**Background**

A contract fabricator welds brackets, frames and housings in batches on two shifts. It needs a six-axis arc welding robot with a tilt-and-turn positioner that presents each seam. Its own fitters run and repair the machine.

**Goals**

- Reach 1400 mm from the waist axis to the wrist centre.
- Carry 10 kg at the tool, centred up to 100 mm from the tool face.
- Carry 200 kg on the table, centred over it up to 170 mm above its face.
- Tilt the work to vertical both ways and turn it a full turn each way.
- Speeds: at least 150 °/s at waist, shoulder and elbow, 400 °/s at the wrist and 60 °/s at the positioner.
- Return to a taught point within 0.1 mm.
- Cables and hoses must not catch on work or clamps.
- An overrun past the end of travel must leave the main structure fit for use.
- Taught programs must survive a motor or backup-battery change.

**Constraints**

- 200 machines a year.
- Welding at 350 A and 34 V, 60 % duty, with 1.2 mm wire and shielding gas at 20 l/min and 3 bar.
- Drive supply: three-phase 200 V, 8 kW. Cabinet and welding source are separate.
- Table face 600 to 800 mm above the floor when level.
- Standing parts and the table's swing within 1.6 × 1.4 m of floor.
- The arm must lift off in one piece on a 200 kg hoist.
- Indoors, among spatter, fume and grinding dust.
- ISO 10218-1 applies.
- The maker is a robot builder with machining, sheet, welding, painting and assembly shops, and with regular suppliers of castings, forgings, mouldings, extrusions, gears, springs, electronics and drives.

**Design reasoning**

## What the loads ask

With the arm straight out, the tool load's centre lies 600 + √((620 + 230)² + 150²) = 1463 mm from the shoulder. The payload alone asks 98.1 N × 1.463 m = 144 N m there. With the arm's own weight I estimate 480 N m, still to be tested.

At the wrist, the load hangs 130 + 100 = 230 mm from the bend axis: 22.6 N m.

On the positioner, the load's centre stands 153 + 170 = 323 mm from the tilt axis. With the table vertical that is 1962 N × 0.323 m = 634 N m.

## Layout choices

| Choice | Taken | Alternative, and why it loses |
|---|---|---|
| Arm links | 600 mm, then 638 mm | 800 and 438 mm: with the same elbow fold, the wrist comes no nearer to the shoulder than 436 mm, against 256 mm |
| Torch cable | Through forearm and tool flange | Outside: it swings beside the torch and catches on clamps |
| Tilt support | Drive on one side, idler on the other | One-sided: 1962 N × 0.264 m = 518 N m of extra bending at the reducer's output face |
| Table height | 153 mm above the tilt axis | On the axis: 334 N m instead of 634, but the turn motor's end then hangs 298 mm down, 4 mm from the tray |
| Welding return | Slip ring under the table | A cable, which two full turns of travel would wind up |

The tilt axis stands 530 mm up, so the table face is at 683 mm. The positioner stands 705 mm in front of the waist.

## Eight axes against their loads

| Axis | Motor and ratio | Rated / peak, N m | Speed, °/s |
|---|---|---|---|
| J1 waist | 1.5 kW, 105:1 | 400 / 1200 | 175 |
| J2 shoulder | 2 kW, 105:1 | 495 / 1237 | 175 |
| J3 elbow | 750 W, 108:1 | 205 / 612 | 210 |
| J4 roll | 400 W, 54:1 | 30 / 48 | 450 |
| J5 bend | 150 W, 85:1 | 28 / 56 | 450 |
| J6 twist | 150 W, 40:1 | 11 / 22 | 630 |
| J7 tilt | 2 kW, 141:1 | 720 / 1960 | 70 |
| J8 turn | 1.5 kW, 126:1 | 412 / 1029 | 70 |

- **J2** has 15 N m spare, which rules out iron above the shoulder. There is no balancer to maintain.
- **J3** carries 98.1 N × 0.863 m = 85 N m of payload. The rest is for the forearm and elbow.
- **J5** keeps 5.4 N m for the wrist's own weight. Its motor turns at 75 × 85 = 6375 rpm, close to its 6500 limit.
- **J6** holds the payload up to 11 / 98.1 = 112 mm off its axis.
- **J7** keeps 86 N m for the cradle's imbalance; the 28 kg table takes 40 of it.

Cycloidal reducers drive J1 to J3, J7 and J8. Strain-wave units fit the slim J4 and J5. J6 runs by a 10:1 gearhead, a belt, mitre gears and a final 20/80 gear pair, whose pinion sits in a sleeve bored 0.5 mm off centre, so turning the sleeve takes out the play.

## A hollow way to the torch

The tool flange has a 40 mm bore, in which a 20 mm torch cable ends. A bought rotary joint there passes current, gas, wire and the sensor's pair, so J6 doesn't twist the cable; only J4's 150° does.

The harness rises through the waist, is strapped to the turret, and climbs inside the lower arm between two clamping bushes. Its bow over J2 is 745 mm long where the range asks 717. The positioner's turn-motor leads and welding return run under the tray and through the idler trunnion, away from spatter.

## Bringing 350 A back from the table

A 5 mm laminate disc insulates the table from its drive. Two 30 mm brushes run on a copper ring: 350 A / (2 × 7.07 cm²) = 25 A/cm². The leads are of 70 mm².

## Pieces, materials, processes

At 200 a year, sand castings suit the hollow shapes; they ask for 1.2° draft in general and 3 mm of milling stock. Flat and boxy pieces are cut and welded, and bearing seats are machined after welding.

| Pieces | Material | Process |
|---|---|---|
| Base; turret | Cast iron; ductile iron | Sand cast, milled |
| Lower arm, elbow, forearm, wrist, arm covers | Aluminium A356 | Sand cast, milled |
| Pedestal, floor frame, positioner frame, cradle | Steel S235 | Laser-cut or sawn, welded |
| Table, brackets, small lids | Steel S235 | Laser-cut; table milled, some brackets bent |
| Positioner covers | Steel DC01 | Laser-cut or punched, rolled or bent, welded |
| Tool flange, cross shaft, trunnions, shoulder stop | Steel C45 | Turned |
| Spur gears | 16MnCr5 | Hobbed, case-hardened, lapped |
| Adapters, nose ring, hollow pulley | Aluminium 6061 | Turned |
| Insulators; torch mount; cable guide | Phenolic laminate; brass; acetal | Turned |
| Slip ring | Copper | Laser-cut |

The lower arm is a hollow casting with 7 mm walls. At its narrowest, 102 × 76 mm, the whole J2 peak gives roughly 1237 N m / 62 cm³ = 20 N/mm².

Motors, reducers, bearings, belts, mitre gears, feeder, torch and rotary joint are bought. A low frame of 30 mm square tube stands beside the pedestal.

## Where an overrun ends

The turret's lug meets a 20 mm S355 pin in a polyurethane sleeve. J1's peak is 1200 / 0.195 = 6.2 kN there; 39.5 mm above the boss this bends the pin to about 312 N/mm², under its yield of 345 at this thickness. At full speed the pin is meant to bend, spare both castings and be changed.

J2 has a steel stop ring whose dog meets polyurethane plugs. J3 and J7 meet buffers 3° past their ranges.

Before release, J4 needs a buffered stop between elbow and forearm, and J5 one between forearm and wrist. Their strength at full speed has to be worked out, and their weight comes off J2's 15 N m.

## Assembly and repair

1. Weld and paint pedestal, frame and cradle.
2. Build base and waist, then shoulder, lower arm, elbow, forearm and wrist.
3. Pull in and clamp the harness.
4. Fit feeder and torch.
5. Hang the cradle between its drive and idler; add turn drive, table and covers, and set the zeros.

Each arm joint has a pair of reamed 4 mm holes that line up at zero; the positioner's take an 8 mm bar. The arm's encoder battery is changed through a hatch in the base, while a capacitor holds the counts for five minutes; the positioner's is in the cabinet. Three M16 eyes lift the arm.

## Check against the brief

| Target | Verdict |
|---|---|
| 1400 mm reach | Met: 163 + 600 + 638 = 1401; with the shoulder 160 mm out it would miss by 2 mm, and the 3 mm more add nothing to J2's load |
| 10 kg at the tool | To be tested; J2 has about 3 % in hand before the missing stops, so its moment must first be summed from weighed parts |
| 200 kg on the table | To be tested; J7's margin is thin, and the whole cradle's imbalance has yet to be set against its 86 N m |
| Two shifts | Not shown: the life of reducers, belts and brushes has to be calculated |
| Tilt and turn | Met for the table: ±90° and ±360°; large work has the limits below |
| Speeds | Met by the drive ratings: 175, 450 and 70 °/s at the slowest axes, against 150, 400 and 60 |
| 0.1 mm repeatability | To be tested |
| Cables that don't catch | To be tested: the torch cable runs inside the wrist, but the sensor's thin lead below the flange and the harness's bows at shoulder and elbow lie outside |
| Overrun | Missed on J4 and J5, which have only the controller's limits; J1 to J3 and J7 to be tested, after a sum of the castings' and the positioner frame's stress at full speed; J6 and J8 can turn on without end |
| Programs survive repairs | To be tested |
| 200 a year | Processes chosen for it; not costed |
| 350 A, 60 % duty | Temperatures to be tested |
| Wire and gas | To be tested with the bought feeder and torch |
| 200 V, 8 kW | To be tested: motor ratings add up to 8.45 kW, but rarely act together; the heaviest cycle's draw, with losses, has to be worked out |
| Table height | Met: 683 mm, between 600 and 800 |
| Floor area | Met: about 1.43 × 1.14 m, within 1.6 × 1.4 |
| 200 kg hoist | To be tested; estimate 170 kg |
| Spatter and dust | To be tested; the tool flange has a lip seal, and the louvres on the tilt cover open downward |
| ISO 10218-1 | To be tested with the cabinet |

The model still lacks the stops on J4 and J5.

Four limits remain:

- The last 25° of J2 need the waist turned away from the positioner and the forearm raised.
- Work wider than the 536 mm between the cheeks can't tilt fully, nor can tall square work of the table's full 500 mm, which meets the aprons' shoulders. This stays open until the buyer names the largest work: if it doesn't fit, the cheeks must stand wider apart or the aprons lower.
- The tool flange has its own hole pattern, so other tools need an adapter.
- J6's motor must follow J5, because its belt crosses that joint.

design.py (build123d, millimetres) builds the pieces and their assembly, and ends with product, the parts list, where each made piece names the folder of its shop programs. Its other words: bodies: what moves as one, the first standing still; joins: how the copies of a body hold; joints: a tree, each at 0 in the pose drawn; after: joints that move first; stops: copies that meet at the end of a range; couples: gears, screws, belts and cables; springs: their two ends; cables: drawn only; order: each copy with the way it comes from, and how far; show: about six seconds of the product at work; stands: false if it is held, hung or bolted down; mounted: what a wall, door or bench holds; carries: the load of its use; yearly: how many are made in a year; spec: the ratings, loads, sizes and flows of such a product; drives: what moves each axis; tools: tool points with their payload; unit: two parts of one bought reducer or screw. Part 1 of 5:

FILE: design.py
"""Six-axis arc welding arm, 1400 mm reach and 10 kg, on a pedestal, with a 200 kg tilt-and-turn positioner."""
import math
from bisect import bisect
from functools import cache
from itertools import accumulate

from build123d import *


def ring_of(count, pcd, start=0.0, at=(0, 0)):
    """Places on a bolt circle."""
    return [polar(pcd / 2, start + 360 * k / count, at) for k in range(count)]


def polar(r, angle, at=(0, 0)):
    return at[0] + r * math.cos(math.radians(angle)), at[1] + r * math.sin(math.radians(angle))


def four(a, b, at=(0, 0)):
    """The corners of a rectangle, anticlockwise, a and b from its middle."""
    return [(at[0] + i * a, at[1] + j * b) for i, j in ((1, -1), (1, 1), (-1, 1), (-1, -1))]


def rounded(a0, a1, b0, b1, r):
    """The corner circles of a rounded rectangle."""
    return [(a1 - r, b0 + r, r), (a1 - r, b1 - r, r), (a0 + r, b1 - r, r), (a0 + r, b0 + r, r)]


def inset(circles, by):
    return [(a, b, r - by) for a, b, r in circles]


def moved_to(places, at):
    return [(a + at[0], b + at[1]) for a, b in places]


def shifted(circles, at):
    return [(a + at[0], b + at[1], r) for a, b, r in circles]


def swung(p, angle):
    """A place or circle, turned about the origin."""
    return (*polar(p[1], angle + 90, polar(p[0], angle)), *p[2:])


# ---------------------------------------------------------------- axes; the arm faces -y, with its motors on the +x side
PEDESTAL_H = 560
J2_RANGE, J3_RANGE, J7_RANGE = (-70, 150), (-90, 80), 90
J2_OUT, J2_UP = 163, 450
ARM_L = 600
J4_UP = 150
FOREARM_L = 620
FLANGE_OUT = 130
TILT_AT, TILT = (-78, -705, 530), -3

# ---------------------------------------------------------------- shop standards
DRAFT, STOCK = 1.2, 3
FIT, LEAD = 0.03, 0.5  # a pilot's clearance, taken off the shaft; the lead-in of seats and spigots
EDGE_BREAK = 0.4  # the chamfer on cut edges that a hand meets
LIGHT_PRESS = 0.01  # the interference of a bearing ring in its seat
SLIP = 0.02  # the play of a bearing ring that floats in its seat
SKIM = 2  # what is faced off a weldment under a bolted flange
PITCH = {3: 0.5, 4: 0.7, 5: 0.8, 6: 1, 8: 1.25, 10: 1.5, 16: 2, 12: 1.5, 25: 1.5, 48: 1.5}  # M12 and M25 are the fine threads of cable glands, M48 that of the flange nut
CLEAR = {3: 3.4, 4: 4.5, 5: 5.5, 6: 6.6, 8: 9, 10: 11, 16: 18, 20: 22}
HEAD = {3: (5.5, 2.5), 4: (7, 3), 5: (8.5, 4), 6: (10, 5), 8: (13, 6), 10: (16, 8), 16: (24, 14)}  # ISO 4762 head and key
WASHER = {4: (4.3, 8, 0.5), 8: (8.4, 16, 1.6), 10: (10.5, 20, 2)}  # ISO 7092 for M4, else ISO 7089
KEY, KEY_SUNK, KEY_ROOM, KEY_L = 3, 1.8, 1.4, 12  # DIN 6885 A, on the 8 shafts too, as stock mitres have it: its depth in the shaft and in the hub
BUFFER_D, BUFFER_H, BUFFER_STUD = 20, 12, 8  # polyurethane buffer on an M6 stud
CONE_WASHER, NUT_8 = (8.4, 18, 2), (8, 13, 6.8)  # DIN 6796, which keeps a welding terminal tight as it warms and cools; ISO 4032
# Where the harness passes a wall beside a joint, a split bush, screwed on by its flange, clamps it and lines the hole
CABLE_PORT, GRIP_BORE, GRIP_SPIGOT, GRIP_COLLAR, GRIP_HALF, GRIP_T, GRIP_SCREWS = 42, 32, (40, 20), (44, 14), 27, 4, four(21, 21)
OVERRUN = 3  # degrees from the end of an axis's range to its buffer
ZERO_PIN, ZERO_DEPTH, ZERO_BAR = 4, 5, 8  # each axis is zeroed by a pair of reamed holes that line up across its joint
O = (0, 0)

# ---------------------------------------------------------------- bought units, by catalogue
# Servo motors: frame, corner circle, pilot and its height, bolt circle, screw, shaft and its length, key, lengths of flange, stator, brake, encoder
SERVO = {
    130: dict(frame=130, corner=162, pilot=110, step=5, pcd=145, m=8, shaft=22, out=45, key=6, flange=12, stator=92, brake=33, encoder=38),
    80: dict(frame=80, corner=104, pilot=70, step=3, pcd=90, m=6, shaft=19, out=35, key=6, flange=8, stator=80, brake=32, encoder=24),
    60: dict(frame=60, corner=80, pilot=50, step=3, pcd=70, m=5, shaft=14, out=28, key=5, flange=8, stator=72, brake=32, encoder=24),
    40: dict(frame=40, corner=54, pilot=30, step=2.5, pcd=46, m=3, shaft=8, out=22, key=0, flange=8, stator=52, brake=26, encoder=18),
}
GEARHEAD_L, SHOULDER_STACK = 32, 15  # what the J6 gearhead and the 2 kW winding add
GEARHEAD = dict(shaft=10, key=KEY)
SHAFT_FLAT = 3.5  # from the axis to the set screw's flat, on shafts of 8
# Solid cycloidal reducers, from the output face: carrier, pilots, flange and its two faces, length, motor face, input hub and seal
RV42 = dict(carrier=118, pilot=133, flange=159, front=24, back=42, long=60, motor=88, hub=34, seal=52, servo=130, m=6, out_m=10, case=ring_of(16, 146, 11.25), output=ring_of(9, 90))
RV170 = dict(RV42, carrier=126, pilot=142, flange=170, case=ring_of(16, 156, 11.25), output=ring_of(9, 98))  # the sizes of its class, not of one maker's
RV80 = dict(RV42, carrier=140, pilot=160, flange=189, front=22, long=64, m=8, case=ring_of(16, 174, 11.25), output=ring_of(12, 110, 15))  # likewise
RV25 = dict(carrier=94, pilot=113, flange=133, front=22, back=38, long=56, motor=100, hub=30, seal=47, servo=80, m=5, out_m=8, case=ring_of(16, 123, 11.25), output=ring_of(9, 70))
RV50C = dict(carrier=150, pilot=182, flange=222, front=33, back=55, long=67, bore=48, sleeve=60, case=ring_of(8, 204, 22.5), output=ring_of(9, 120))
# J4 takes the large-bore flat kind of strain wave unit, FBS-32-2UH; screw circles and length
WAVE32 = dict(output=88, pilot=92, flange=113, front=6, back=18, long=50, bore=55, sleeve=60, tail=66, case=ring_of(8, 102, 22.5), holes=ring_of(6, 74, 30))
WAVE17 = dict(output=60, pilot=68, flange=80, front=20, back=28, tail=48, case=ring_of(6, 74, 30), holes=[polar(27, a + b) for a in (0, 180) for b in (-33.75, -11.25, 11.25, 33.75)])
SEAL_W = 7
GLANDS = {25: (16, 30, 30), 12: (6, 15, 22)}  # by thread: the cable that it grips, spanner size and height
SOCKET_HOLE, SOCKET_SCREWS = rounded(-18, 18, -41, 41, 3), four(16, 51.5)  # heavy-duty connector, size 16B

# ---------------------------------------------------------------- pedestal and floor frame
FOOT_T, TOP_T, COLUMN, COLUMN_WALL = 20, 18, 180, 8
FOOT = rounded(-210, 210, -210, 210, 20)
ANCHORS = four(175, 175)
TOP_PLATE = rounded(-178, 178, -185, 262, 30)
COLUMN_H = PEDESTAL_H - FOOT_T - TOP_T
GUSSET, GUSSET_T = [(0, 0, 0), (105, 0, 0), (105, 15, 0), (15, 160, 0), (0, 160, 0)], 10
RACK_AT, RACK_TURN = (450, -390), -8
RACK_TUBE, RACK_WALL, RACK_L, RACK_W, RACK_H, RACK_POST, RACK_POST_AT = 30, 2, 590, 260, 250, 115, 245
RACK_END, POST_CAP = rounded(-RACK_TUBE / 2, RACK_TUBE / 2, -RACK_TUBE / 2, RACK_TUBE / 2, 2 * RACK_WALL), (4, 12)  # the cap's head and its plug

# ---------------------------------------------------------------- base; z from its underside
BASE_HALF, BASE_FOOT_T, BASE_H = 175, 24, 260
BASE_BOLTS, BASE_BOLT_SEAT = four(145, 145), BASE_FOOT_T - 2
BASE_GATE = [(-184, -30, 10), (-184, 30, 10)]  # the gate is dressed off here
BASE_DOWELS, BASE_DOWEL = [(-112, -156), (112, 156)], (12, 30, 12)  # size, length and how far it stands out
DECK_UNDER, DECK_SEAT, DECK_PAD = 163, 180, 183
DECK_DRAINS = ring_of(4, 264, 45)
BOX_HALF, BOX_END, BOX_TOP = 125, 390, 205
BOX_MIDDLE = (115, 0)
BOX_SCREWS = [(BOX_MIDDLE[0] + z, x) for z in (-74, 0, 74) for x in (-109, 109)]
BOX_PLUGS = [(262, 42), (284, 42)]
BOX_LID = rounded(30, 200, -119, 119, 10)
BOX_WINDOW = rounded(48, 182, -99, 99, 12)
PLATE_T, LID_T, GASKET_T, GASKET_SQUEEZED = 3, 5, 2, 1.6
BOX_SOCKETS = [(148, -44), (90, -44)]  # power and signal
BOX_GLANDS, BOX_PE, TAG_T = {25: (68, 36), 12: (68, 74)}, (58, -50), 1  # welding lead and gas; the protective earth's screw
BASE_PE, BASE_PE_PAD = (170, 40), 185  # the casting's own earth screw, on a bare pad inside the box
BOX_FLOOR, SADDLE_AT, SADDLE_H, SADDLE_SCREWS = 32, (0, 195), 53, [(-14, 0), (14, 0)]  # the harness is strapped here
SADDLE_BORE = 39
# The cell, the board's plugs and lamp and the harness's strap are reached through a hatch in the box's roof
HATCH, HATCH_WINDOW, HATCH_PAD = rounded(-90, 90, 228, 386, 9), rounded(-72, 72, 246, 368, 12), BOX_TOP + 3
HATCH_SCREWS = [c[:2] for c in HATCH] + [((a[0] + b[0]) / 2, (a[1] + b[1]) / 2) for a, b in zip(HATCH, HATCH[1:] + HATCH[:1])]
# The J1 stop: the turret's lug meets a steel pin in a polyurethane sleeve. The pin bears the drive's peak; at full speed it bends by 30 degrees, spares both castings, and is changed
STOP_PIN_AT, STOP_PIN_D, STOP_PIN_Z, STOP_SLEEVE_D = (0, 197), 20, (187, 281), 28
STOP_BOSS_R, STOP_BOSS_Z, STOP_SCREW_Z = 26, (175, 232), 221
STOP_PIN = [(0, STOP_PIN_Z[0]), (STOP_PIN_D / 2 - FIT, STOP_PIN_Z[0], -1), (STOP_PIN_D / 2 - FIT, STOP_PIN_Z[1], -1), (0, STOP_PIN_Z[1])]
BOARD_AT, BOARD_SIZE, BOARD_T, BOARD_HOLES, STANDOFF = (133, 57), (86, 72), 1.6, four(38, 31), 10
CELL_AT, CELL_PEGS = (-2, 0), [(-8, -23.25), (4, 23.25)]  # the holder of an AA cell
BOARD_PLUGS = [(-24, 0), (24, 20), (24, 7), (24, -13)]  # from the socket; to J1, to J2, to J3 to J6
J1_TUBE = [(20, DECK_UNDER - 4, -LEAD), (36, DECK_UNDER - 4, -LEAD), (36, DECK_UNDER), (23 - FIT / 2, DECK_UNDER), (23 - FIT / 2, 302, -1), (20, 302, -1)]
J1_TUBE_SCREWS = ring_of(3, 60, 30)
# Two O-rings shut the J1 grease room below: one on the tube, in the deck's bore, and one in the deck, under the carrier and inside its screws. Bore and cord; the groove's width and depth
TUBE_RING, TUBE_GROOVE, TUBE_RING_Z = (43, 1.5), (2, 1.15), 172
DECK_RING, DECK_GROOVE = (70, 3), (4, 2.3)
TUBE_GROOVE_R, DECK_GROOVE_R = 23 - TUBE_GROOVE[1], sum(DECK_RING) / 2

# ---------------------------------------------------------------- turret; z from the base's underside
J2 = (-J2_OUT, J2_UP)
TURRET_R, TURRET_UNDER, TURRET_TOP, MOTOR_PAD = 163, 262, 278, 296
TURRET_LUG, TURRET_LUG_HALF = rounded(-200, -150, TURRET_UNDER + 1, TURRET_TOP + 3, 2), 17
# The arm is craned with J2 at 10, J3 at 80 and J5 at -180, on three M16 eyes whose triangle lies round its centre of gravity: two in the disc, in its fixture holes, and one on top of the barrel
TURRET_TIES, BARREL_EYE, EYE_SEAT, EYE_SEAT_D, EYE_DEPTH = [(-140, -10), (140, 10)], (-39, -J2_OUT), J2_UP + 90, 36, 28
CLAMP_ANGLE, CLAMP_SEAT, CLAMP_UNDER = 160, 273, 266  # the arm's harness is strapped to the turret here
CLAMP_AT = polar(136, CLAMP_ANGLE)
CLAMP_SCREWS = moved_to([swung(p, CLAMP_ANGLE - 90) for p in SADDLE_SCREWS], CLAMP_AT)
J1_GREASE = [(-72, 0), (72, 0)]  # each reducer has a plug to fill it and one to vent it
J2_GREASE, J2_GREASE_Y = [(J2_UP + k * 30, -54.5) for k in (-1, 1)], 87.5 - J2_OUT
SKIRT_Z = DECK_SEAT + RV50C["back"]
J1_MODULE, J1_PINION, J1_WHEEL, J1_THIN = 2, 26, 84, 0.03  # each tooth is this much thin; the pair is lapped after hardening
J1_MOTOR = (0, J1_MODULE * (J1_PINION + J1_WHEEL) / 2)
GEAR_Z, GEAR_ROOF, PINION_ROOM = (252, 268), 271, 62
CENTRE_GEAR = [(30, GEAR_Z[0], -LEAD), (86, GEAR_Z[0]), (86, GEAR_Z[1]), (38, GEAR_Z[1]), (38, GEAR_ROOF - 1), (32.5, GEAR_ROOF - 1), (32.5, GEAR_ROOF), (30, GEAR_ROOF, -LEAD)]
PINION_Z, PINION_SCREW = (27, 45), 17  # from the motor's face
PINION = [(11, 7, -LEAD), (20, 7, -LEAD), (20, PINION_Z[0]), (28, PINION_Z[0]), (28, PINION_Z[1]), (11, PINION_Z[1], -LEAD)]
CENTRE_KEYWAY, PINION_KEYWAY = (8, 33.3), (6, 13.8)  # width, and how far from the axis
BARREL_R, BARREL_FAR, BARREL_NEAR, BARREL_ROOM = 93, -110, 75, 83
DROP = [(*J2, BARREL_R), (-88, 338, 42)]
NECK = [(268, 42, 146, -86, 76, 4), (284, 50, 142, -78, 70, 4), (304, 52, 150, -79, 69, 4), (340, 56, 176, -86, 68, 4), (400, 77, 217, -96, 68, 4)]
J2_FACE, J2_ROOM_END, J2_SPIN, J2_PORT = -115, -51, 33, (372, 30)  # the motor's plugs look into the drop
COVER_END, COVER_KNEE, COVER_WALL, COVER_SEAT = 158, 128, 5, 87
COVER_SCREWS = [(polar(87, a, J2), a) for a in (180, 236, 60)] + [(polar(36, -40, DROP[1]), -40)]
ZERO_FLAT, ZERO_T, ZERO_H = 90, 6, 32  # the zeroing plates lie this far in front of J2
ZERO_LONG, ZERO_SHORT, ZERO_HOLES = 36, 20, [(9, -8), (9, 8)]
BRACKET_X, BRACKET_Z, BRACKET_SCREWS = 67, (281, 400), [(80, 289), (110, 289)]
BRACKET = [(87, 132, 0), (BRACKET_X + 6, 126, 6), (BRACKET_X + 6, 64, 6), (87, 58, 0)]
# The J2 stop is a steel ring on the reducer's pilot, under all sixteen of its screws. Its dog runs in a groove of the lower arm's hub, which ends each way in three hollow polyurethane plugs
J2_STOP_FOOT, J2_STOP_T, J2_STOP_H = J2_FACE + RV170["front"], 10, 57
J2_STOP = [(RV170["pilot"] / 2 + FIT, 0, -LEAD), (RV170["flange"] / 2, 0, -0.3), (RV170["flange"] / 2, J2_STOP_H, -LEAD), (RV170["pilot"] / 2 + FIT, J2_STOP_H, -LEAD)]
J2_DOG, J2_DOG_SCREWS, J2_DOG_SUNK, J2_DOG_HOLLOW = (28.5, 84), RV170["case"][1:4], (10.5, 7), 20  # its ends, in degrees below the rear; they are hollow, to seat on the plugs
J2_RING_SCREWS, J2_STOP_R = [p for p in RV170["case"] if p not in J2_DOG_SCREWS], math.hypot(*J2_DOG_SCREWS[0])
J2_STOP_GAP = (J2_DOG[1] + math.degrees(J2_DOG_HOLLOW / 2 / J2_STOP_R), J2_DOG[0] + 360 - math.degrees(J2_DOG_HOLLOW / 2 / J2_STOP_R))
J2_GROOVE_W, J2_GROOVE_FLOOR, J2_OVERRUN = 16, -149, 2
STOP_PLUG_D, STOP_PLUG_BORE, STOP_PLUG_H, STOP_PLUG_PITCH, STOP_PLUG_SEAT, STOP_PLUG_SUNK = 16, 6.5, 40, 17, 15.5, 4
STOP_PLUG_ANGLES = sorted(-end - limit + way * (J2_OVERRUN + math.degrees((STOP_PLUG_D / 2 + k * STOP_PLUG_PITCH) / J2_STOP_R)) for end, limit, way in zip(J2_DOG, J2_RANGE, (1, -1)) for k in range(3))
STOP_PLUGS, J2_GROOVE = [polar(J2_STOP_R, a) for a in STOP_PLUG_ANGLES], (STOP_PLUG_ANGLES[0], STOP_PLUG_ANGLES[-1])

# ---------------------------------------------------------------- lower arm; origin on J2
ARM_PARTING = -170
SHANK = [(10, -84, 88, -206, -126, 8), (70, -76, 94, -210, -129, 8), (130, -65, 86, -217, -135, 8), (220, -55, 63, -220, -141, 8), (320, -51, 51, -218, -142, 8),
         (410, -53, 53, -211, -135, 8), (500, -61, 61, -199, -126, 8), (555, -63, 63, -185, -116, 8), (592, -63, 63, -180, -112, 8)]
SHANK_WALL = 7
J3_FACE = -105
# Hubs: middle, radius, outer face as cast (the arm lies on it to be milled) and as finished, inner face, cup, its floor and the face there for the screws, reducer, its face, the cap's screws
HUBS = [dict(at=O, r=92, cast=-221, outer=-209, inner=-112, cup=148, floor=-135, spot=120, drive=RV170, face=J2_FACE, cap=ring_of(3, 162, 30), lid=174),
        dict(at=(0, ARM_L), r=68, cast=-187, outer=-184, inner=-102, cup=102, floor=-122, spot=94, drive=RV25, face=J3_FACE, cap=ring_of(3, 116, 90), lid=128)]
ARM_GATE = 90.8  # the gate is dressed off the hub's rear
HUB_COLLAR = [(62, -100), (62, J2_GROOVE_FLOOR - 12, 4), (98, J2_GROOVE_FLOOR - 12, 8), (140, -125), (140, -100)]  # the core leaves this metal round the stop's groove
HUB_TIES, HUB_BOSS, TIE_SUNK = ring_of(3, 26, 90), 48, 6  # the arm is bolted down through these holes to be milled; on the reducers' side their heads are sunk
ARM_PORTS, PORT_PAD, PORT_WALL, CAP_T = [(118, 73), (480, 63)], GRIP_HALF + 1, 20, 2  # harness openings in the rear wall, z and the face of their pad

# ---------------------------------------------------------------- elbow; origin on J3
J4 = (J4_UP, 0)
ELBOW_PARTING, ELBOW_FRONT, ELBOW_REAR = -50, -228, -115
ELBOW_FAR, ELBOW_NECK, ELBOW_NEAR = -196, -100, -24
ELBOW_R, ELBOW_SIDE = 79, 54
ELBOW_BOX = [(-116, 53, 6), (-116, 216, 6), (-228, 216, 6), (-228, 74, 6), (-182, 53, 6)]
ELBOW_WING = [(-159, 53, 6), (-159, 216, 6), *ELBOW_BOX[2:]]
ELBOW_WINDOW = [(-180, 80, 17), (-180, 194, 17), (-203, 194, 17), (-203, 88, 17)]
WING_LID = [(-163, 57, 6), (-163, 212, 6), (-221, 212, 6), (-221, 77, 6), (-181, 57, 6)]
WING_SCREWS = [(-164, 61), (-163, 211), (-220, 211), (-221, 77)]
# J3 stops: leaning down, the lower arm meets a buffer under the wing; leaning back, a lug on its hub meets one on a horn
WING_BUFFER, WING_UNDER = (-172, -172), 49.5
HORN, HORN_END, HORN_BUFFER = rounded(-88, -52, 66, 95, 4), -128, (82, -116)
HORN_FACE = HORN[0][0] + HORN[0][2] - 1.4
ARM_LUG = shifted([swung(c, J3_RANGE[0] - OVERRUN) for c in ((HORN_FACE + BUFFER_H + 4, 50, 4), (36, 46, 4), (HORN_FACE + BUFFER_H + 14, 92, 4), (HORN_FACE + BUFFER_H + 4, 92, 4))], (0, ARM_L))
ELBOW_STUD = (-91, 78, 224, -55)  # the stud by the elbow's seam: x, the sloping face's distance and direction, and its place along that face
BELT_RELIEF = [(ELBOW_REAR + 10, 84, 10), (ELBOW_REAR + 10, 110, 10)]
ELBOW_GROOVE = (143, -143, 6, 3)  # groove in the front face: height, inner end, width, depth
ELBOW_REBATE, REBATE_W, REBATE_DEPTH = [(70, -210), (68, ELBOW_PARTING), (69, ELBOW_SIDE), (98, ELBOW_SIDE - 1)], 12, 3  # along the front face's lower and near edges, z and x
SLEEVE_PORTS, SLEEVE_WALL = [(78, -170), (188, -170), (188, -126)], -157.5
JUNCTION, JUNCTION_SCREWS = (-192, 138), [(-206, 138), (-178, 138)]  # harness plug block
JUNCTION_L, JUNCTION_PLUGS = 117, [(y, 11 + 19 * k) for k in range(6) for y in (-10, 10)]
J3_GREASE, J3_GREASE_Y = [(-24, -46.5), (24, -46.5)], 76
J4_FACE = ELBOW_FRONT - WAVE32["back"]
J4_BEARING, SPINDLE_BEARING, SPINDLE_T = -132, -131, 6
J4_TEETH, J4_MOTOR = (54, 30), (J4_UP, 108)
BELT_PLATE_T, BELT_LID_END = 8, -78
BELT_CASE = [(*J4, 66), (J4_UP + 22, 142, 20), (J4_UP - 22, 142, 20)]
BELT_PLATE_SCREWS = [polar(54, a, J4) for a in (-25, 205, 270)]
BELT_LID_SCREWS = [polar(58, a, J4) for a in (10, 170, 245, 295)] + [(J4_UP + k * 27, 150) for k in (-1, 1)]
NOSE_GAP = 0.3  # the rim stands off the elbow, so that the screws clamp the reducer's flange
NOSE = [(WAVE32["flange"] / 2, NOSE_GAP, -LEAD), (68, NOSE_GAP, -LEAD), (68, 34, -2), (45, 34, -LEAD), (45, 12), (WAVE32["flange"] / 2, 12)]
J4_PULLEY_Y, J4_SET_SCREW = (-104, -92), -187
J4_PULLEY = [(30, -194, -LEAD), (35 + LIGHT_PRESS / 2, -194, -1), (35 + LIGHT_PRESS / 2, J4_BEARING + 10), (37.5, J4_BEARING + 10), (37.5, J4_PULLEY_Y[0]), (42.4, J4_PULLEY_Y[0]), (42.4, J4_PULLEY_Y[1]),
             (33, J4_PULLEY_Y[1], -LEAD), (33, SPINDLE_BEARING + 9), (32.5 - LIGHT_PRESS / 2, SPINDLE_BEARING + 7), (32.5 - LIGHT_PRESS / 2, SPINDLE_BEARING), (30.5, SPINDLE_BEARING), (30.5, SPINDLE_BEARING - 2),
             (27.5, SPINDLE_BEARING - 2), (27.5, -180), (30, -180)]
# The cable tube is a steel spindle, bolted between forearm and reducer; its rear bearing, in the pulley, shares the forearm's tilting moment with the crossed roller
J4_TUBE = [(22.5, -SPINDLE_T - 3, -1), (30 - FIT / 2, -SPINDLE_T - 3, -LEAD), (30 - FIT / 2, -SPINDLE_T), (WAVE32["output"] / 2, -SPINDLE_T, -LEAD), (WAVE32["output"] / 2, 0, -LEAD), (WAVE32["bore"] / 2 - FIT / 2, 0),
           (WAVE32["bore"] / 2 - FIT / 2, 5, -LEAD), (26.5, 5), (26.5, 110, -1), (25 - SLIP / 2, 110), (25 - SLIP / 2, 124), (24.5, 126), (24.5, 170, -0.3), (22.5, 170, -1)]
SHELF_X, SHELF_TOP = ELBOW_NEAR + 1, 90
SHELF = [(36, SHELF_TOP, 0), (SHELF_X + 9, SHELF_TOP - 9, 9), (SHELF_X, 48, 0)]  # feeder bracket, x and z
SHELF_Y, SHELF_T, SHELF_SCREWS, FEEDER_SCREWS = (-38, 124), 4, [(-24, 60), (24, 60)], four(11, 42, (13, 68))
WIRE_LINE, WELD_STUD, GAS_NIPPLE = (152, 12), (120, -10), (172, -10)  # z and x on the feeder
WELD_BOSS_END, TERMINAL_L, VALVE_COIL = 146, 16, (-44, -22, 108, 132, 162, 190)  # the welding lead's M8 stud and the gas valve's coil
# The welding lead is strapped to an ear of the bracket, just before its lug
LEAD_SADDLE_AT, LEAD_SADDLE = (-74, 154), (16, WELD_STUD[0] - SHELF_TOP)  # its bore and height
SHELF_EAR = [(SHELF[0][0], SHELF_Y[1], 0), (-20, 168, 10), (-80, 172, 6), (-80, 136, 6), (-8, 127, -3)]
LEAD_SADDLE_SCREWS = moved_to([swung(p, 90) for p in SADDLE_SCREWS], LEAD_SADDLE_AT)

# ---------------------------------------------------------------- forearm; origin on the wrist centre
ROOT = FOREARM_L + J4_FACE - SPINDLE_T
ROOT_FLANGE, ROOT_FLOOR, ROOT_R, TUBE_R, TUBE_ROOM = (330, 357), 345, 61, 57, 49
BEAM = [(0, 0, 46.5), (305, -450, -481), (321, 42, 10), (321, 101, 10), (235, -195, 295), (16, 78, -32)]
NEAR_IN, NEAR_FACE, NEAR_END = 67, 79, 100
FAR_BOSS, FAR_IN, FAR_FACE, FAR_END = -41, -58, -70, -93  # the fork's cored faces stand 3 off the wrist
WINDOW_HALF, WINDOW_END, BRIDGE = 44, 292, 135
WRIST_CORE, CHEEK_POCKET, POCKET_FLOOR = 55, [(98, 7, 10), (124, 16, 10), (124, 58, 10), (98, 50, 10)], 56
BEAM_POCKET = [(152, 56, 10), (183, 56, 10), (183, 67, 10), (152, 60, 10)]
J5_TEETH, J6_TEETH = (34, 32), (22, 22)
J5_MOTOR, J6_MOTOR = polar(238.5, 15.8), polar(295, 14)  # belts of 576 and 700
J5_FACE = -36
MOTOR_PLATE = [(30, 0, 6), (17, 17, 4), (-17, 17, 4), (-30, 0, 6), (-17, -17, 4), (17, -17, 4)]
MOTOR_PLATE_SCREWS, PLATE_SUNK, PLATE_TRAVEL = [(-29, 0), (29, 0)], 8, 2
PLATE_POCKET = [(y + math.copysign(1, y), z, r + 1.5) for y, z, r in MOTOR_PLATE]
SIDE_SCREWS = [(70, -12), (66, 51), (170, 83), (320, 43), (320, 100)]
SIDE_WALL, SIDE_DRAFT = 4, 5
NEAR_PULLEY, FAR_PULLEY, PULLEY_W = 81, -72, 12

# ---------------------------------------------------------------- wrist; origin on its centre, the flange toward -z
RING_R, RING_TOP, RING_END, CAP_END, HUB_END, HUB_ROOF = 55, -68, -112, -122, -75, -72
J6_MODULE, J6_PINION, J6_WHEEL, J6_THIN = 0.8, 20, 80, 0.005  # lapped after hardening, and set to 0.01 of backlash by the eccentric sleeve
RING_FACE, CAP_GAP, GEAR_ROOM_TOP = RING_END + 1.5, 0.2, -75  # the crossed roller stands out of the wrist, centres the cap and is clamped by it
LOBE = (J6_MODULE * (J6_PINION + J6_WHEEL) / 2, 0)
LOBE_R, LOBE_FOOT, LOBE_TOP, WRIST_NEAR = 20, (23, -94), 22, 64
DISC_R, DISC_OUT, DISC_IN = 44, -38, -27
CAP_SCREWS, CAP_NOTCH = ring_of(10, 98, 18), 8
WRIST_CAP = [(0, 0, RING_R), (*LOBE, LOBE_FOOT[0])]
TRUNNION_SCREWS = ring_of(4, 39, 45)
MITRE_MODULE, MITRE_TEETH, MITRE_BACK, MITRE_THIN, SHIM_D, SHIM_T = 1.25, 20, 26, 0.01, 12, 0.5  # each mitre is shimmed to its mesh
J6_BEARING, J6_GEAR_Z, SHAFT_BEARINGS = RING_END, (-97, -87), (-32, -74)
CROSS_BEARING, TIP_BEARING, TIP_MOUTH = 69, 19, 24.5  # the cross shaft is carried on both sides of its mitre
TORCH_SCREWS = ring_of(4, 62, 45)  # hollow tool flange: 40 bore, 4 x M4 and a 4 H7 pin hole on 62
TORCH_DOWELS, TORCH_DOWEL = [polar(31, 0), polar(31, 180)], (4, 8)  # flange to insulator, and insulator to mount; neither goes through the insulator
TORCH_BUSH = [(2.1, -7.5), (3.55, -7.5, -0.3), (3.55, 0), (5.5, 0), (5.5, 7.5, -0.3), (4.2, 7.5), (4.2, 2), (2.1, 2)]  # its cup keeps spatter from bridging mount and screw
MOUNT_UNDER, NIPPLE_DEPTH, NIPPLE_LOCK = -146, 12, (-142, 17)  # a set screw locks the nipple: its height, and where its thread begins
# The nipple is the rotor of a rotary joint for current, gas, wire and the sensor's pair. The joint's housing stays with the wrist, by a lug in the cable guide's slot, so J6 doesn't twist the torch cable
SWIVEL_D, SWIVEL_COLLAR, SWIVEL_TOP, SWIVEL_END, SWIVEL_LUG, SWIVEL_LEAD = 32, (-120, -116), -88, -80, (-98, -90), (-13, 0)
TRUNNION = [(13 - LIGHT_PRESS / 2, 61, -LEAD), (15 - FIT / 2, 61, -LEAD), (15 - FIT / 2, WRIST_NEAR), (25 + LIGHT_PRESS / 2, WRIST_NEAR, -LEAD), (25 + LIGHT_PRESS / 2, 76), (26.5, 76), (26.5, 79, -0.3),
            (11, 79), (11, CROSS_BEARING + 8), (13 - LIGHT_PRESS / 2, CROSS_BEARING + 8)]
NUT_M, NUT_Z, NUT_R, NUT_SLOT, RELIEF = 48, (J6_GEAR_Z[1], -78), 29, (5, 2, 5), (22.8, -87.5, -84.5)  # the nut clamps gear and inner ring against the flange's shoulder
TOOL_FLANGE = [(20, -FLANGE_OUT, -LEAD), (37, -FLANGE_OUT, -LEAD), (37, -123), (28, -123), (28, RING_END, -1), (25 + LIGHT_PRESS / 2, RING_END), (25 + LIGHT_PRESS / 2, -99), (25 - FIT / 2, -98),
               (25 - FIT / 2, RELIEF[1], -0.3), (NUT_M / 2, RELIEF[1]), (NUT_M / 2, HUB_END, -1), (20, HUB_END, -1)]
FLANGE_NUT = [(NUT_M / 2, NUT_Z[0]), (NUT_R, NUT_Z[0], -0.3), (NUT_R, NUT_Z[1], -LEAD), (NUT_M / 2, NUT_Z[1])]
GUIDE_KEY, GUIDE_SLOT = [(0, 0, 24.5), (0, 28, 4.5)], (6, -88)  # the recess in the wrist that keys the guide's collar; the slot's width and end
CABLE_GUIDE = [(16.5, -100, -LEAD), (19.7, -100, -LEAD), (19.7, HUB_END + 0.4), (33, HUB_END + 0.4), (33, HUB_ROOF), (20.03, HUB_ROOF), (20.03, -66, -LEAD), (16.5, -66, -2)]
SHAFT_SLEEVE = [(9, SHAFT_BEARINGS[1] + 6), (11 - FIT, SHAFT_BEARINGS[1] + 6, -0.3), (11 - FIT, SHAFT_BEARINGS[0], -0.3), (9, SHAFT_BEARINGS[0])]
# The pinion's bearings sit off centre in a sleeve. Two set screws on its flat turn it until the mesh has no play, and lock it
ECCENTRIC, ECCENTRIC_D, ECCENTRIC_Z, ECCENTRIC_FLAT, FLAT_W = 0.5, 28, (SHAFT_BEARINGS[1] - 2, -MITRE_BACK), 12, 6
ECCENTRIC_AT, ECCENTRIC_SCREWS = (LOBE[0], ECCENTRIC), (-4.5, 4.5)
ECCENTRIC_SLEEVE = [(0, ECCENTRIC_Z[0]), (ECCENTRIC_D / 2 - FIT / 2, ECCENTRIC_Z[0], -LEAD), (ECCENTRIC_D / 2 - FIT / 2, ECCENTRIC_Z[1], -0.3), (0, ECCENTRIC_Z[1])]
TORCH_DISC = [(12, -138), (36, -138, -LEAD), (36, -FLANGE_OUT), (20 - FIT, -FLANGE_OUT), (20 - FIT, -127, -LEAD), (12, -127)]
TORCH_MOUNT = [(7, -200, -LEAD), (15, -200, -LEAD), (15, -186), (10, -176), (10, -150), (14, MOUNT_UNDER), (36, MOUNT_UNDER, -LEAD), (36, -138), (12 - FIT, -138), (12 - FIT, -132, -LEAD), (7, -132)]
FLANGE_GEAR = [(25, -99, -LEAD), (29, -99), (29, J6_GEAR_Z[0]), (32.8, J6_GEAR_Z[0]), (32.8, J6_GEAR_Z[1]), (25, J6_GEAR_Z[1], -0.3)]
# The journals of the next two are ground to k5 and drawn at their nominal size
PINION_SHAFT = [(0, J6_GEAR_Z[0]), (8.8, J6_GEAR_Z[0]), (8.8, J6_GEAR_Z[1]), (6.5, J6_GEAR_Z[1]), (6.5, SHAFT_BEARINGS[1]), (5, SHAFT_BEARINGS[1]), (5, -MITRE_BACK, -0.3), (4 - FIT / 2, -MITRE_BACK), (4 - FIT / 2, -10, -LEAD), (0, -10)]
CROSS_SHAFT = [(0, TIP_BEARING), (4 - SLIP / 2, TIP_BEARING, -LEAD), (4 - SLIP / 2, LOBE[0] + MITRE_BACK), (6.5, LOBE[0] + MITRE_BACK), (6.5, CROSS_BEARING), (5, CROSS_BEARING), (5, NEAR_PULLEY + PULLEY_W, -LEAD), (0, NEAR_PULLEY + PULLEY_W)]
NUT_SCREW, SLEEVE_SCREW, MITRE_SCREW = -81.5, -50, 18
# Keys: the shaft's radius, the key's middle and its length
CROSS_KEYS, PINION_KEY, FLANGE_KEY = [(4, LOBE[0] + MITRE_SCREW, KEY_L), (5, NEAR_PULLEY + 4, KEY_L)], (4, -MITRE_SCREW, KEY_L), (25, -93.5, 10)
SPIGOT_FLAT, FLAT_L = 6, 8
TORCH_CLAMP_Z, NECK_SCREW, NECK_BEND_Z, NECK_ANGLE, SENSOR_HOLE = -193, (0, -285), -312, 35, (-17, 0)

# ---------------------------------------------------------------- positioner; origin where its two axes cross
FLOOR = -TILT_AT[2]
SOLE_T, CHEEK_IN, CHEEK_T, HALF_DEPTH = 15, 268, 20, 215
CHEEK_OUT, DECK_FOOT = CHEEK_IN + CHEEK_T, FLOOR + SOLE_T
SOLE, SOLE_WINDOW, SOLE_ANCHORS = rounded(-310, 385, -262, 262, 20), rounded(-215, 215, -160, 160, 30), four(290, 240, (30, 0))
CHEEK = [(HALF_DEPTH, DECK_FOOT, 0), (HALF_DEPTH, -165, 0), (55, -2, 140), (-55, -2, 140), (-HALF_DEPTH, -165, 0), (-HALF_DEPTH, DECK_FOOT, 0)]
CHEEK_WINDOW, CHEEK_TIES, CHEEK_SEAT = rounded(-48, 48, -213, -164, 3), four(80, 75), CHEEK_OUT - SKIM
CHEEK_TOP, CHEEK_EYES = CHEEK[2][1] + CHEEK[2][2], [(-35, CHEEK_T / 2), (35, CHEEK_T / 2)]  # M10 for lifting eyes, in each cheek's top edge
APRON_T, APRON_TOP, TRAY_TOP, TRAY_T = 10, -188, -302, 8
APRON = [(CHEEK_IN, DECK_FOOT, 0), (CHEEK_IN, APRON_TOP, 0), (216, -220, 32), (136, TRAY_TOP + 46, -46), (-136, TRAY_TOP + 46, -46), (-216, -220, 32), (-CHEEK_IN, APRON_TOP, 0), (-CHEEK_IN, DECK_FOOT, 0)]
APRON_SOCKETS, APRON_GLAND = [(-385, -70), (-450, -70)], (-420, 90)  # in the rear apron
TRAY_HOLE_AT, TRAY_HOLE = (-220, -25), 40
CHEEK_PORT = (0, -380)  # the cradle's leads stay out of the spatter: under the tray, through the idler cheek here, and up inside the near cover
CHEEK_PE = (-75, -330)  # the protective earth's screw, under the near cover
SKIN_T, NEAR_COVER_END, FAR_COVER_END, RIM = 1.5, 378, -534, 15
NEAR_COVER = [(199, DECK_FOOT + 3, 0), (179, -165, 20), (55, -2, 124), (-55, -2, 124), (-179, -165, 20), (-199, DECK_FOOT + 3, 0)]
FAR_COVER = [(78, -226, 0), (100, -165, 20), (24, 4, 96), (-24, 4, 96), (-100, -165, 20), (-78, -226, 0)]
NEAR_RIM = [(199 + RIM, DECK_FOOT + 3, 0), *inset(NEAR_COVER[1:5], -RIM), (-199 - RIM, DECK_FOOT + 3, 0)], [(177, DECK_FOOT + 40, 20), *inset(NEAR_COVER[1:5], SKIN_T), (-177, DECK_FOOT + 40, 20)]
FAR_RIM = inset(FAR_COVER, -RIM), [(68, -216, 6), *inset(FAR_COVER[1:5], SKIN_T), (-68, -216, 6)]
NEAR_PITCHES, FAR_PITCHES = [0, 182, -182, 322, -322, 463, -463, 700, -700], [110, -110, 372, -372]  # screws round each cover, from its top
LOUVRE, LOUVRE_PITCH = (96, 12, 5), 22
FAR_LOUVRES, CRADLE_LOUVRES = [-28 - k * LOUVRE_PITCH for k in range(6)], [-42 - k * LOUVRE_PITCH for k in range(5)]
J7_FACE = -(CHEEK_SEAT - RV80["front"])
DISC_D, DISC_T, DISC_FACE, DISC_SUNK = 240, 20, 266, 10
CRADLE_HALF = DISC_FACE - DISC_T
DISC_PINS = [(-62, 50), (62, 50)]
# The J7 stop: two ears on the idler disc meet the buffers of a block under the axis
TILT_STOP, TILT_STOP_T, TILT_STOP_SCREWS, TILT_BUFFER = rounded(-36, 36, -158, -124, 3), 25, [(-13, -141), (13, -141)], (-141, 12)
EAR_FACE, EAR_R = TILT_STOP[0][0] + TILT_STOP[0][2] + BUFFER_H, 6
EAR = [swung(c, J7_RANGE + OVERRUN) for c in ((EAR_FACE - EAR_R, -119.5, -EAR_R), (EAR_FACE + EAR_R, -152, EAR_R))]
IDLER_DISC = [(0, 0, DISC_D / 2), *EAR, (0, 0, DISC_D / 2), *((-y, z, r) for y, z, r in EAR[::-1])]
TILT_ZERO, TURN_ZERO = (0, -100), (0, 175)  # a bar goes through cheek and disc, and through table and deck
DECK_Z, DECK_T, DECK_R, DECK_HALF = 80, 20, 188, 95
CRADLE_DECK = [(CRADLE_HALF, -DECK_HALF, 0), (CRADLE_HALF, DECK_HALF, 0), (172, DECK_HALF + 12, -12), (0, 0, DECK_R), (-172, DECK_HALF + 12, -12),
               (-CRADLE_HALF, DECK_HALF, 0), (-CRADLE_HALF, -DECK_HALF, 0), (-172, -DECK_HALF - 12, -12), (0, 0, DECK_R), (172, -DECK_HALF - 12, -12)]
DECK_TIES = four(200, 50)
RIB_T, RIB_OUT, RIB_LOW, RIB_SCREWS = 8, 93, -18, [(-222, 42), (222, 42)]
J8_FACE = DECK_Z + SKIM + RV42["front"]
HUB_TOP, HUB_FLOOR, HUB_BORE, INSULATOR_T, TABLE_T, TABLE_D, TABLE_BORE = 129, 12, 116, 5, 19, 500, 40
TABLE_Z = HUB_TOP + INSULATOR_T
TABLE_SCREWS, FIXTURE_HOLES = ring_of(6, 144), ring_of(8, 320, 22.5) + ring_of(8, 440)
# The insulator is stepped into hub and table, and two laminate dowels take the torque; the screws lie sunk on steel washers and laminate bushes, under plugs
TABLE_DOWELS, DOWEL_D, DOWEL_SUNK = [polar(72, 30), polar(72, 150)], 12, 12
TABLE_DOWEL = [(0, HUB_TOP - DOWEL_SUNK), (DOWEL_D / 2 + 0.02, HUB_TOP - DOWEL_SUNK, -LEAD), (DOWEL_D / 2 + 0.02, HUB_TOP), (DOWEL_D / 2 - 0.01, HUB_TOP + 1), (DOWEL_D / 2 - 0.01, TABLE_Z + TABLE_T - 1, -1), (0, TABLE_Z + TABLE_T - 1)]
INSULATOR = [(10, HUB_TOP), (54, HUB_TOP), (54, HUB_TOP - 3), (HUB_BORE / 2 - FIT, HUB_TOP - 3, -LEAD), (HUB_BORE / 2 - FIT, HUB_TOP), (95, HUB_TOP), (95, TABLE_Z), (TABLE_BORE / 2 - FIT, TABLE_Z), (TABLE_BORE / 2 - FIT, TABLE_Z + 6, -LEAD), (10, TABLE_Z + 6)]
SCREW_WELL, WELL_FLOOR, BUSH_T, PLUG_T = 20, 6, 2.5, 3
TABLE_BUSH = [(4.1, -5.5), (5.45, -5.5, -0.3), (5.45, 0), (SCREW_WELL / 2 - 0.2, 0), (SCREW_WELL / 2 - 0.2, BUSH_T), (4.1, BUSH_T)]
TURN_HUB = [(20, J8_FACE), (RV42["carrier"] / 2, J8_FACE), (RV42["carrier"] / 2, J8_FACE - 2, -LEAD), (85, J8_FACE - 2, -1), (85, HUB_TOP, -1), (HUB_BORE / 2, HUB_TOP, -LEAD), (HUB_BORE / 2, J8_FACE + HUB_FLOOR), (20, J8_FACE + HUB_FLOOR)]
# Motor adapters: outside radius, counterbore and its floor
ADAPTERS = {7: (RV80, 96, 14, 70), 8: (RV42, 83, 11, 54)}
ADAPTER = {k: [(u["pilot"] / 2, u["back"], -LEAD), (r, u["back"], -LEAD), (r, u["motor"], -LEAD), (55, u["motor"], -LEAD), (55, 82), (26, 82, -LEAD), (26, 75), (20, 75), (20, 66), (u["pilot"] / 2, 66)] for k, (u, r, _, _) in ADAPTERS.items()}
ADAPTER_GREASE = [(62.5, a) for a in (22.5, 202.5)]  # height and angle
TILT_TRUNNION = [(21, DISC_FACE - 8, -1), (30 - FIT / 2, DISC_FACE - 8, -LEAD), (30 - FIT / 2, DISC_FACE - SKIM), (50, DISC_FACE - SKIM, -LEAD), (50, 276, -LEAD), (33.5, 276), (33.5, 290), (30 + LIGHT_PRESS / 2, 290), (30 + LIGHT_PRESS / 2, 310, -1), (21, 310, -1)]
TRUNNION_BOLTS = ring_of(6, 82)
# The idler bearing floats in its housing, 2 either way, which takes up the welded frame's width
IDLER = [(55, 280, -LEAD), (RV42["pilot"] / 2 - 0.1, 280, -LEAD), (RV42["pilot"] / 2 - 0.1, CHEEK_SEAT), (80, CHEEK_SEAT, -LEAD), (80, 298, -LEAD), (58, 298), (58, 314, -1), (43, 314, -LEAD), (43, 310), (47.51, 310), (47.51, 288, -LEAD), (55, 288)]
IDLER_SCREWS = RV42["case"][::2]
HOOD_SPACER, HOOD_SCREWS = 15, [(-78, 48), (78, 48)]
HOOD_HALF, HOOD_TOP, WING_LOW, WING_END = RIB_OUT + HOOD_SPACER + SKIN_T, DECK_Z - 1, -24, 243
HOOD = [(-92, HOOD_TOP, 0), (-89, -112, 3), (-54, -173, 3), (54, -173, 3), (89, -112, 3), (92, HOOD_TOP, 0)]
HOOD_SIDE = [(0, HOOD[3][1] - HOOD[3][2], 0), *HOOD[3:]]
WING = [(-RIB_OUT - SKIN_T, HOOD_TOP, 0), (-RIB_OUT + 1.5, WING_LOW + 3, 3), (RIB_OUT - 1.5, WING_LOW + 3, 3), (RIB_OUT + SKIN_T, HOOD_TOP, 0)]
# Two copper-graphite brushes run on a copper ring under the table, at 25 A/cm2; each comes out downward with its holder, and its braid goes to an insulated post
# The ring lies in contact grease on a land that is milled bare, and is screwed down on both sides of the brushes' track
SLIP_RING, SLIP_RING_T, SLIP_RING_SCREWS = (194, 306), 4, ring_of(12, 205, 15) + ring_of(12, 294)
SLIP_LAND, LAND_DEPTH = (SLIP_RING[0] - 2, SLIP_RING[1] + 2), 1
EARTH_AT, HOLDER_HOLE, HOLDER_SCREWS, HOLDER_T = [polar(125, a) for a in (-22, 22)], 40.5, [(-26, 0), (26, 0)], 8
BRUSH_D, BRUSH_TOP, EARTH_SPRING, EARTH_GIVE = 30, TABLE_Z + LAND_DEPTH - SLIP_RING_T, (DECK_Z - 1, 107), 6
EARTH_HOLDER = [(5, DECK_Z - HOLDER_T), (32, DECK_Z - HOLDER_T, -LEAD), (32, DECK_Z), (20, DECK_Z), (20, BRUSH_TOP - 4, -1), (BRUSH_D / 2 + 0.1, BRUSH_TOP - 4, -LEAD),
                (BRUSH_D / 2 + 0.1, EARTH_SPRING[1] - EARTH_GIVE), (9.3, EARTH_SPRING[1] - EARTH_GIVE), (9.3, EARTH_SPRING[0]), (5, EARTH_SPRING[0])]
POST_AT, POST_H, POST_STUDS, LUG_T, LUG_ANGLES, LUG_BORES = (155, 0), 60, (12, 22), 3, (-130, 130, 0), (8, 8, 11.5)
DECK_SADDLE_AT, DECK_SADDLE = (228, 0), (27, DECK_Z)  # the earth lead and J8's leads are strapped to the cradle on its axis, before their lug and plugs: bore and height
DECK_SADDLE_SCREWS = moved_to([swung(p, 90) for p in SADDLE_SCREWS], DECK_SADDLE_AT)


# ---------------------------------------------------------------- shapes that many pieces share
ON_X = Plane.YZ                                              # sketch (y, z), height along +x
ON_Y = Plane((0, 0, 0), x_dir=(0, 0, 1), z_dir=(0, 1, 0))    # sketch (z, x), height along +y
ON_Z = Plane.XY
ACROSS = Plane.XZ                                            # sketch (x, z), height along -y
UPRIGHT = Plane((0, 0, 0), x_dir=(0, 0, 1), z_dir=(1, 0, 0))  # rows along +z, across -y, height along +x


def on_axis(on, at, h, side=1, spin=0):
    """Puts a piece's z along the plane's normal, or against it, at that place and height."""
    return on.location * Pos(*at, h) * Rot(0 if side > 0 else 180, 0, 0) * Rot(0, 0, spin)


def normal(p, q):
    """The angle of the outward normal of the straight from circle p to circle q."""
    return math.atan2(q[1] - p[1], q[0] - p[0]) - math.acos((p[2] - q[2]) / math.dist(p[:2], q[:2]))


def runs(circles):
    """An outline drawn anticlockwise round circles (a, b, r; r < 0 is hollow, 0 sharp): for each, where it arrives, passes and leaves, and r."""
    normals = [normal(p, q) for p, q in zip(circles, circles[1:] + circles[:1])]
    out = []
    for k, (a, b, r) in enumerate(circles):
        turn = (normals[k] - normals[k - 1]) % math.tau - (math.tau if r < 0 else 0)
        out.append((*[(a + r * math.cos(normals[k - 1] + turn * f), b + r * math.sin(normals[k - 1] + turn * f)) for f in (0, 0.5, 1)], r))
    return out

def outline(circles):
    """The face inside that outline."""
    if len(circles) == 1:
        return Face(Wire.make_circle(circles[0][2], Plane(origin=(*circles[0][:2], 0))))
    path, edges = runs(circles), []
    for (start, middle, end, r), after in zip(path, path[1:] + path[:1]):
        if r:
            edges.append(Edge.make_three_point_arc(start, middle, end))
        if math.dist(end, after[0]) > 1e-6:
            edges.append(Edge.make_line(end, after[0]))
    return Face(Wire(edges))


def slab(on, circles, start, end, draft=0.0, edge=0.0):
    """The outline extruded from start to end, narrowing by the draft, with its far edge rounded."""
    with BuildPart(mode=Mode.PRIVATE) as part:
        if draft:
            loft([on.offset(h) * outline(inset(circles, abs(h - start) * math.tan(math.radians(draft)))) for h in (start, end)], ruled=True)
        else:
            extrude(on.offset(start) * outline(circles), end - start, dir=on.z_dir)
        if edge:
            fillet(part.faces().sort_by(Axis(on.origin, on.z_dir))[-1 if end > start else 0].edges(), edge)
    return part.part


def bow(on, r, wide, first, last, start, end):
    """A round-ended arc about the plane's origin, from the first angle to the last, extruded from start to end."""
    middle, half = (first + last) / 2, wide / 2
    sides = [Edge.make_three_point_arc(*(polar(r + k * half, a) for a in (first, middle, last))) for k in (-1, 1)]
    ends = [Edge.make_three_point_arc(polar(r - half, a), polar(half, a + turn, polar(r, a)), polar(r + half, a)) for a, turn in ((first, -90), (last, 90))]
    return Solid.extrude(on.offset(start) * Face(Wire(sides + ends)), on.z_dir * (end - start))


def both_ways(on, circles, low, parting, high, edges=(0, 0), draft=DRAFT):
    """A slab with draft to either side of a mould's parting."""
    return slab(on, circles, parting, low, draft, edges[0]) + slab(on, circles, parting, high, draft, edges[1])


def corners(profile):
    """A turned profile with its chamfers drawn: a negative third number chamfers that corner."""
    out = []
    for before, p, after in zip(profile[-1:] + profile[:-1], profile, profile[1:] + profile[:1]):
        chamfered = len(p) > 2 and p[2] < 0
        out += [tuple(v - p[2] * (w - v) / math.dist(p[:2], q[:2]) for v, w in zip(p[:2], q)) for q in (before, after)] if chamfered else [p]
    return out


def turned(profile, on=ON_Z, at=O):
    """A revolve of (radius, height) corners; a positive third number rounds that corner."""
    with BuildPart(mode=Mode.PRIVATE) as part:
        with BuildSketch(Plane.XZ) as sketch:
            Polygon(*[p[:2] for p in corners(profile)], align=None)
            for r, h, radius in (p for p in corners(profile) if len(p) > 2):
                fillet(sketch.vertices().sort_by_distance((r, h, 0))[0], radius)
        revolve(axis=Axis.Z)
    return part.part.moved(on.location * Pos(*at))


def rod(on, at, d, start, end):
    return Solid.make_cylinder(d / 2, abs(end - start), Plane(on.from_local_coords((*at, min(start, end))), on.x_dir, on.z_dir))


def block(x0, x1, y0, y1, z0, z1):
    return Solid.make_box(x1 - x0, y1 - y0, z1 - z0, Plane(origin=(x0, y0, z0)))


def cut(*solids):
    add(list(solids), mode=Mode.SUBTRACT)


def holes(on, places, d, start, end):
    return [rod(on, p, d, start, end) for p in places]


def seat(on, at, d, mouth, floor):
    """A bore with a lead-in at its mouth."""
    way = math.copysign(1, floor - mouth)
    return turned([(0, mouth), (d / 2 + LEAD, mouth), (d / 2, mouth + way * LEAD), (d / 2, floor), (0, floor)], on, at)


def drilled(on, at, d, mouth, floor):
    """A hole that ends in the drill's point."""
    return turned([(0, mouth), (d / 2, mouth), (d / 2, floor), (0, floor + math.copysign(0.3 * d, floor - mouth))], on, at)


def tapped(on, places, m, face, depth, side):
    """Blind threads in a face that looks to that side, drilled three pitches deeper."""
    return holes(on, places, m, face + side, face - side * depth) + holes(on, places, round(m - PITCH[m] + 0.04, 1), face, face - side * (depth + 3 * PITCH[m]))


def spoke(on, at, h, r, angle):
    """A plane that looks outward from an axis, r from it."""
    return Plane(on.from_local_coords((*polar(r, angle, at), h)), x_dir=on.z_dir, z_dir=on.from_local_coords((*polar(1, angle), 0)))


ZERO_SPOTS = {
    "Base": [spoke(ON_Z, O, 246, 170, 135)],
    "Turret": [spoke(ON_Z, O, 270, TURRET_R, 135), spoke(ON_X, J2, -64, BARREL_R - 1, 0)],
    "Lower arm": [spoke(ON_X, O, -158, ARM_GATE, 0), spoke(ON_X, HUBS[1]["at"], -113, HUBS[1]["r"] - 1, 60)],
    "Elbow": [spoke(ON_X, O, -58, ELBOW_R, 60), spoke(ON_Y, J4, -218, 69, 45)],
    "Forearm": [spoke(ON_Y, O, 350, ROOT_R, 45), spoke(ON_X, O, -49, 43.5, 60)],
    "Wrist": [spoke(ON_X, O, -32.5, DISC_R, 60), spoke(ON_Z, O, -88, RING_R, 90)],
    "Tool flange": [spoke(ON_Z, O, -126.5, 37, 90)],
}
STUD_FACE = spoke(ON_X, polar(ELBOW_STUD[3], ELBOW_STUD[2] + 90), *ELBOW_STUD[:3])
J3_BUFFER_FACES = [Plane((*WING_BUFFER, WING_UNDER), z_dir=(0, 0, -1)), Plane((HORN_BUFFER[1], HORN_FACE, HORN_BUFFER[0]), z_dir=(0, 1, 0))]
TILT_BUFFER_FACES = [spoke(ON_Z, (0, TILT_BUFFER[0]), TILT_BUFFER[1], EAR_FACE - BUFFER_H, a) for a in (0, 180)]


def zero_holes(piece):
    return [rod(face, O, ZERO_PIN, -ZERO_DEPTH, 2) for face in ZERO_SPOTS[piece]]


def buffer_holes(faces):
    return [hole for face in faces for hole in tapped(face, [O], 6, 0, BUFFER_STUD + 1, 1)]


def slot(at, d, along, travel):
    return [(*polar(k * travel, along, at), d / 2) for k in (-1, 1)]


def straights(chain):
    """Start, end and normal of each straight of a bent strip whose outside runs anticlockwise round the chain's circles."""
    return [(polar(p[2], a, p), polar(q[2], a, q), a) for p, q in zip(chain, chain[1:]) for a in [math.degrees(normal(p, q))]]


def strip(on, chain, t, start, end):
    """That strip, t thick, from start to end."""
    lines, sides = straights(chain), []
    for depth in (0, t):
        ends = [(polar(-depth, a, p), polar(-depth, a, q)) for p, q, a in lines]
        sides += [Edge.make_line(*e) for e in ends]
        for k, circle in enumerate(chain[1:-1]):
            middle = lines[k][2] + (lines[k + 1][2] - lines[k][2]) % 360 / 2
            sides.append(Edge.make_three_point_arc(ends[k][1], polar(circle[2] - depth, middle, circle), ends[k + 1][0]))
    sides += [Edge.make_line(p, polar(-t, a, p)) for p, a in ((lines[0][0], lines[0][2]), (lines[-1][1], lines[-1][2]))]
    return Solid.extrude(on.offset(start) * Face(Wire(sides)), on.z_dir * (end - start))


def round_strip(chain, s):
    """The point s along the outside of a symmetric strip from its middle, and its normal."""
    lines = straights(chain)
    k = len(lines) // 2
    left = abs(s) + math.dist(*lines[k][:2]) / 2
    for (p, q, a), circle, after in zip(lines[k:], chain[k + 1:], [*lines[k + 1:], lines[-1]]):
        run, turn = math.dist(p, q), math.radians((after[2] - a) % 360)
        if left <= run + turn * circle[2]:
            angle = a + (math.degrees((left - run) / circle[2]) if left > run else 0)
            point = polar(circle[2], angle, circle) if left > run else polar(left, a + 90, p)
            return (point, angle) if s >= 0 else ((-point[0], point[1]), 180 - angle)
        left -= run + turn * circle[2]


def rim_screws(chain, pitches):
    return [polar(8, angle, point) for point, angle in (round_strip(chain, s) for s in pitches)]


NEAR_SCREWS, FAR_SCREWS = rim_screws(NEAR_COVER, NEAR_PITCHES), rim_screws(FAR_COVER, FAR_PITCHES)


def louvre(place, t):
    """A punched louvre on the sheet's outer face, open toward the place's -y."""
    long, wide, high = LOUVRE
    low = [(-long / 2, -wide / 2, 0), (long / 2, -wide / 2, 0), (long / 2, wide / 2, 0), (-long / 2, wide / 2, 0)]
    top = [(-long / 2 + high, -wide / 2, high), (long / 2 - high, -wide / 2, high)]
    faces = [low, [low[0], low[1], top[1], top[0]], [low[3], low[2], top[1], top[0]], [low[0], low[3], top[0]], [low[1], low[2], top[1]]]
    hood = Solid(Shell([Face(Wire.make_polygon(f)) for f in faces])).fix()
    add(hood.moved(place))
    cut(hood.moved(place * Pos(0, 0, -t)))


def teeth(module, count, thin, z0, z1):
    """An involute spur gear, 20 degrees, with a tooth on +x."""
    pitch, alpha = module * count / 2, math.radians(20)
    base, root, tip = pitch * math.cos(alpha), pitch - 1.25 * module, pitch + module
    involute = lambda a: math.tan(a) - a
    half = lambda r: math.degrees((math.pi / 2 - thin / module) / count + involute(alpha) - involute(math.acos(min(base / r, 1))))
    radii, edges = [root + (tip - root) * k / 6 for k in range(7)], []
    for a in (360 * k / count for k in range(count)):
        up, down = ([Vector(polar(r, a + way * half(r))) for r in radii] for way in (-1, 1))
        edges += [Edge.make_spline(up), Edge.make_line(up[-1], down[-1]), Edge.make_spline(down[::-1]), Edge.make_line(down[0], polar(root, a + 360 / count - half(root)))]
    return Solid.extrude(Plane.XY.offset(z0) * Face(Wire(edges)), (0, 0, z1 - z0))


def pulley_r(count, pitch):
    """The tip radius of an HTD pulley."""
    return count * pitch / math.tau - {3: 0.38, 5: 0.57}[pitch]


def grooves(count, pitch, z0, z1):
    """Its round-bottomed grooves."""
    r, w = pulley_r(count, pitch), 0.6 * pitch
    one = slab(ON_Z, [(r - 0.14 * pitch, 0, w / 2), (r + 1, 0, w / 2)], z0, z1)
    return [one.moved(Rot(0, 0, 360 * k / count)) for k in range(count)]
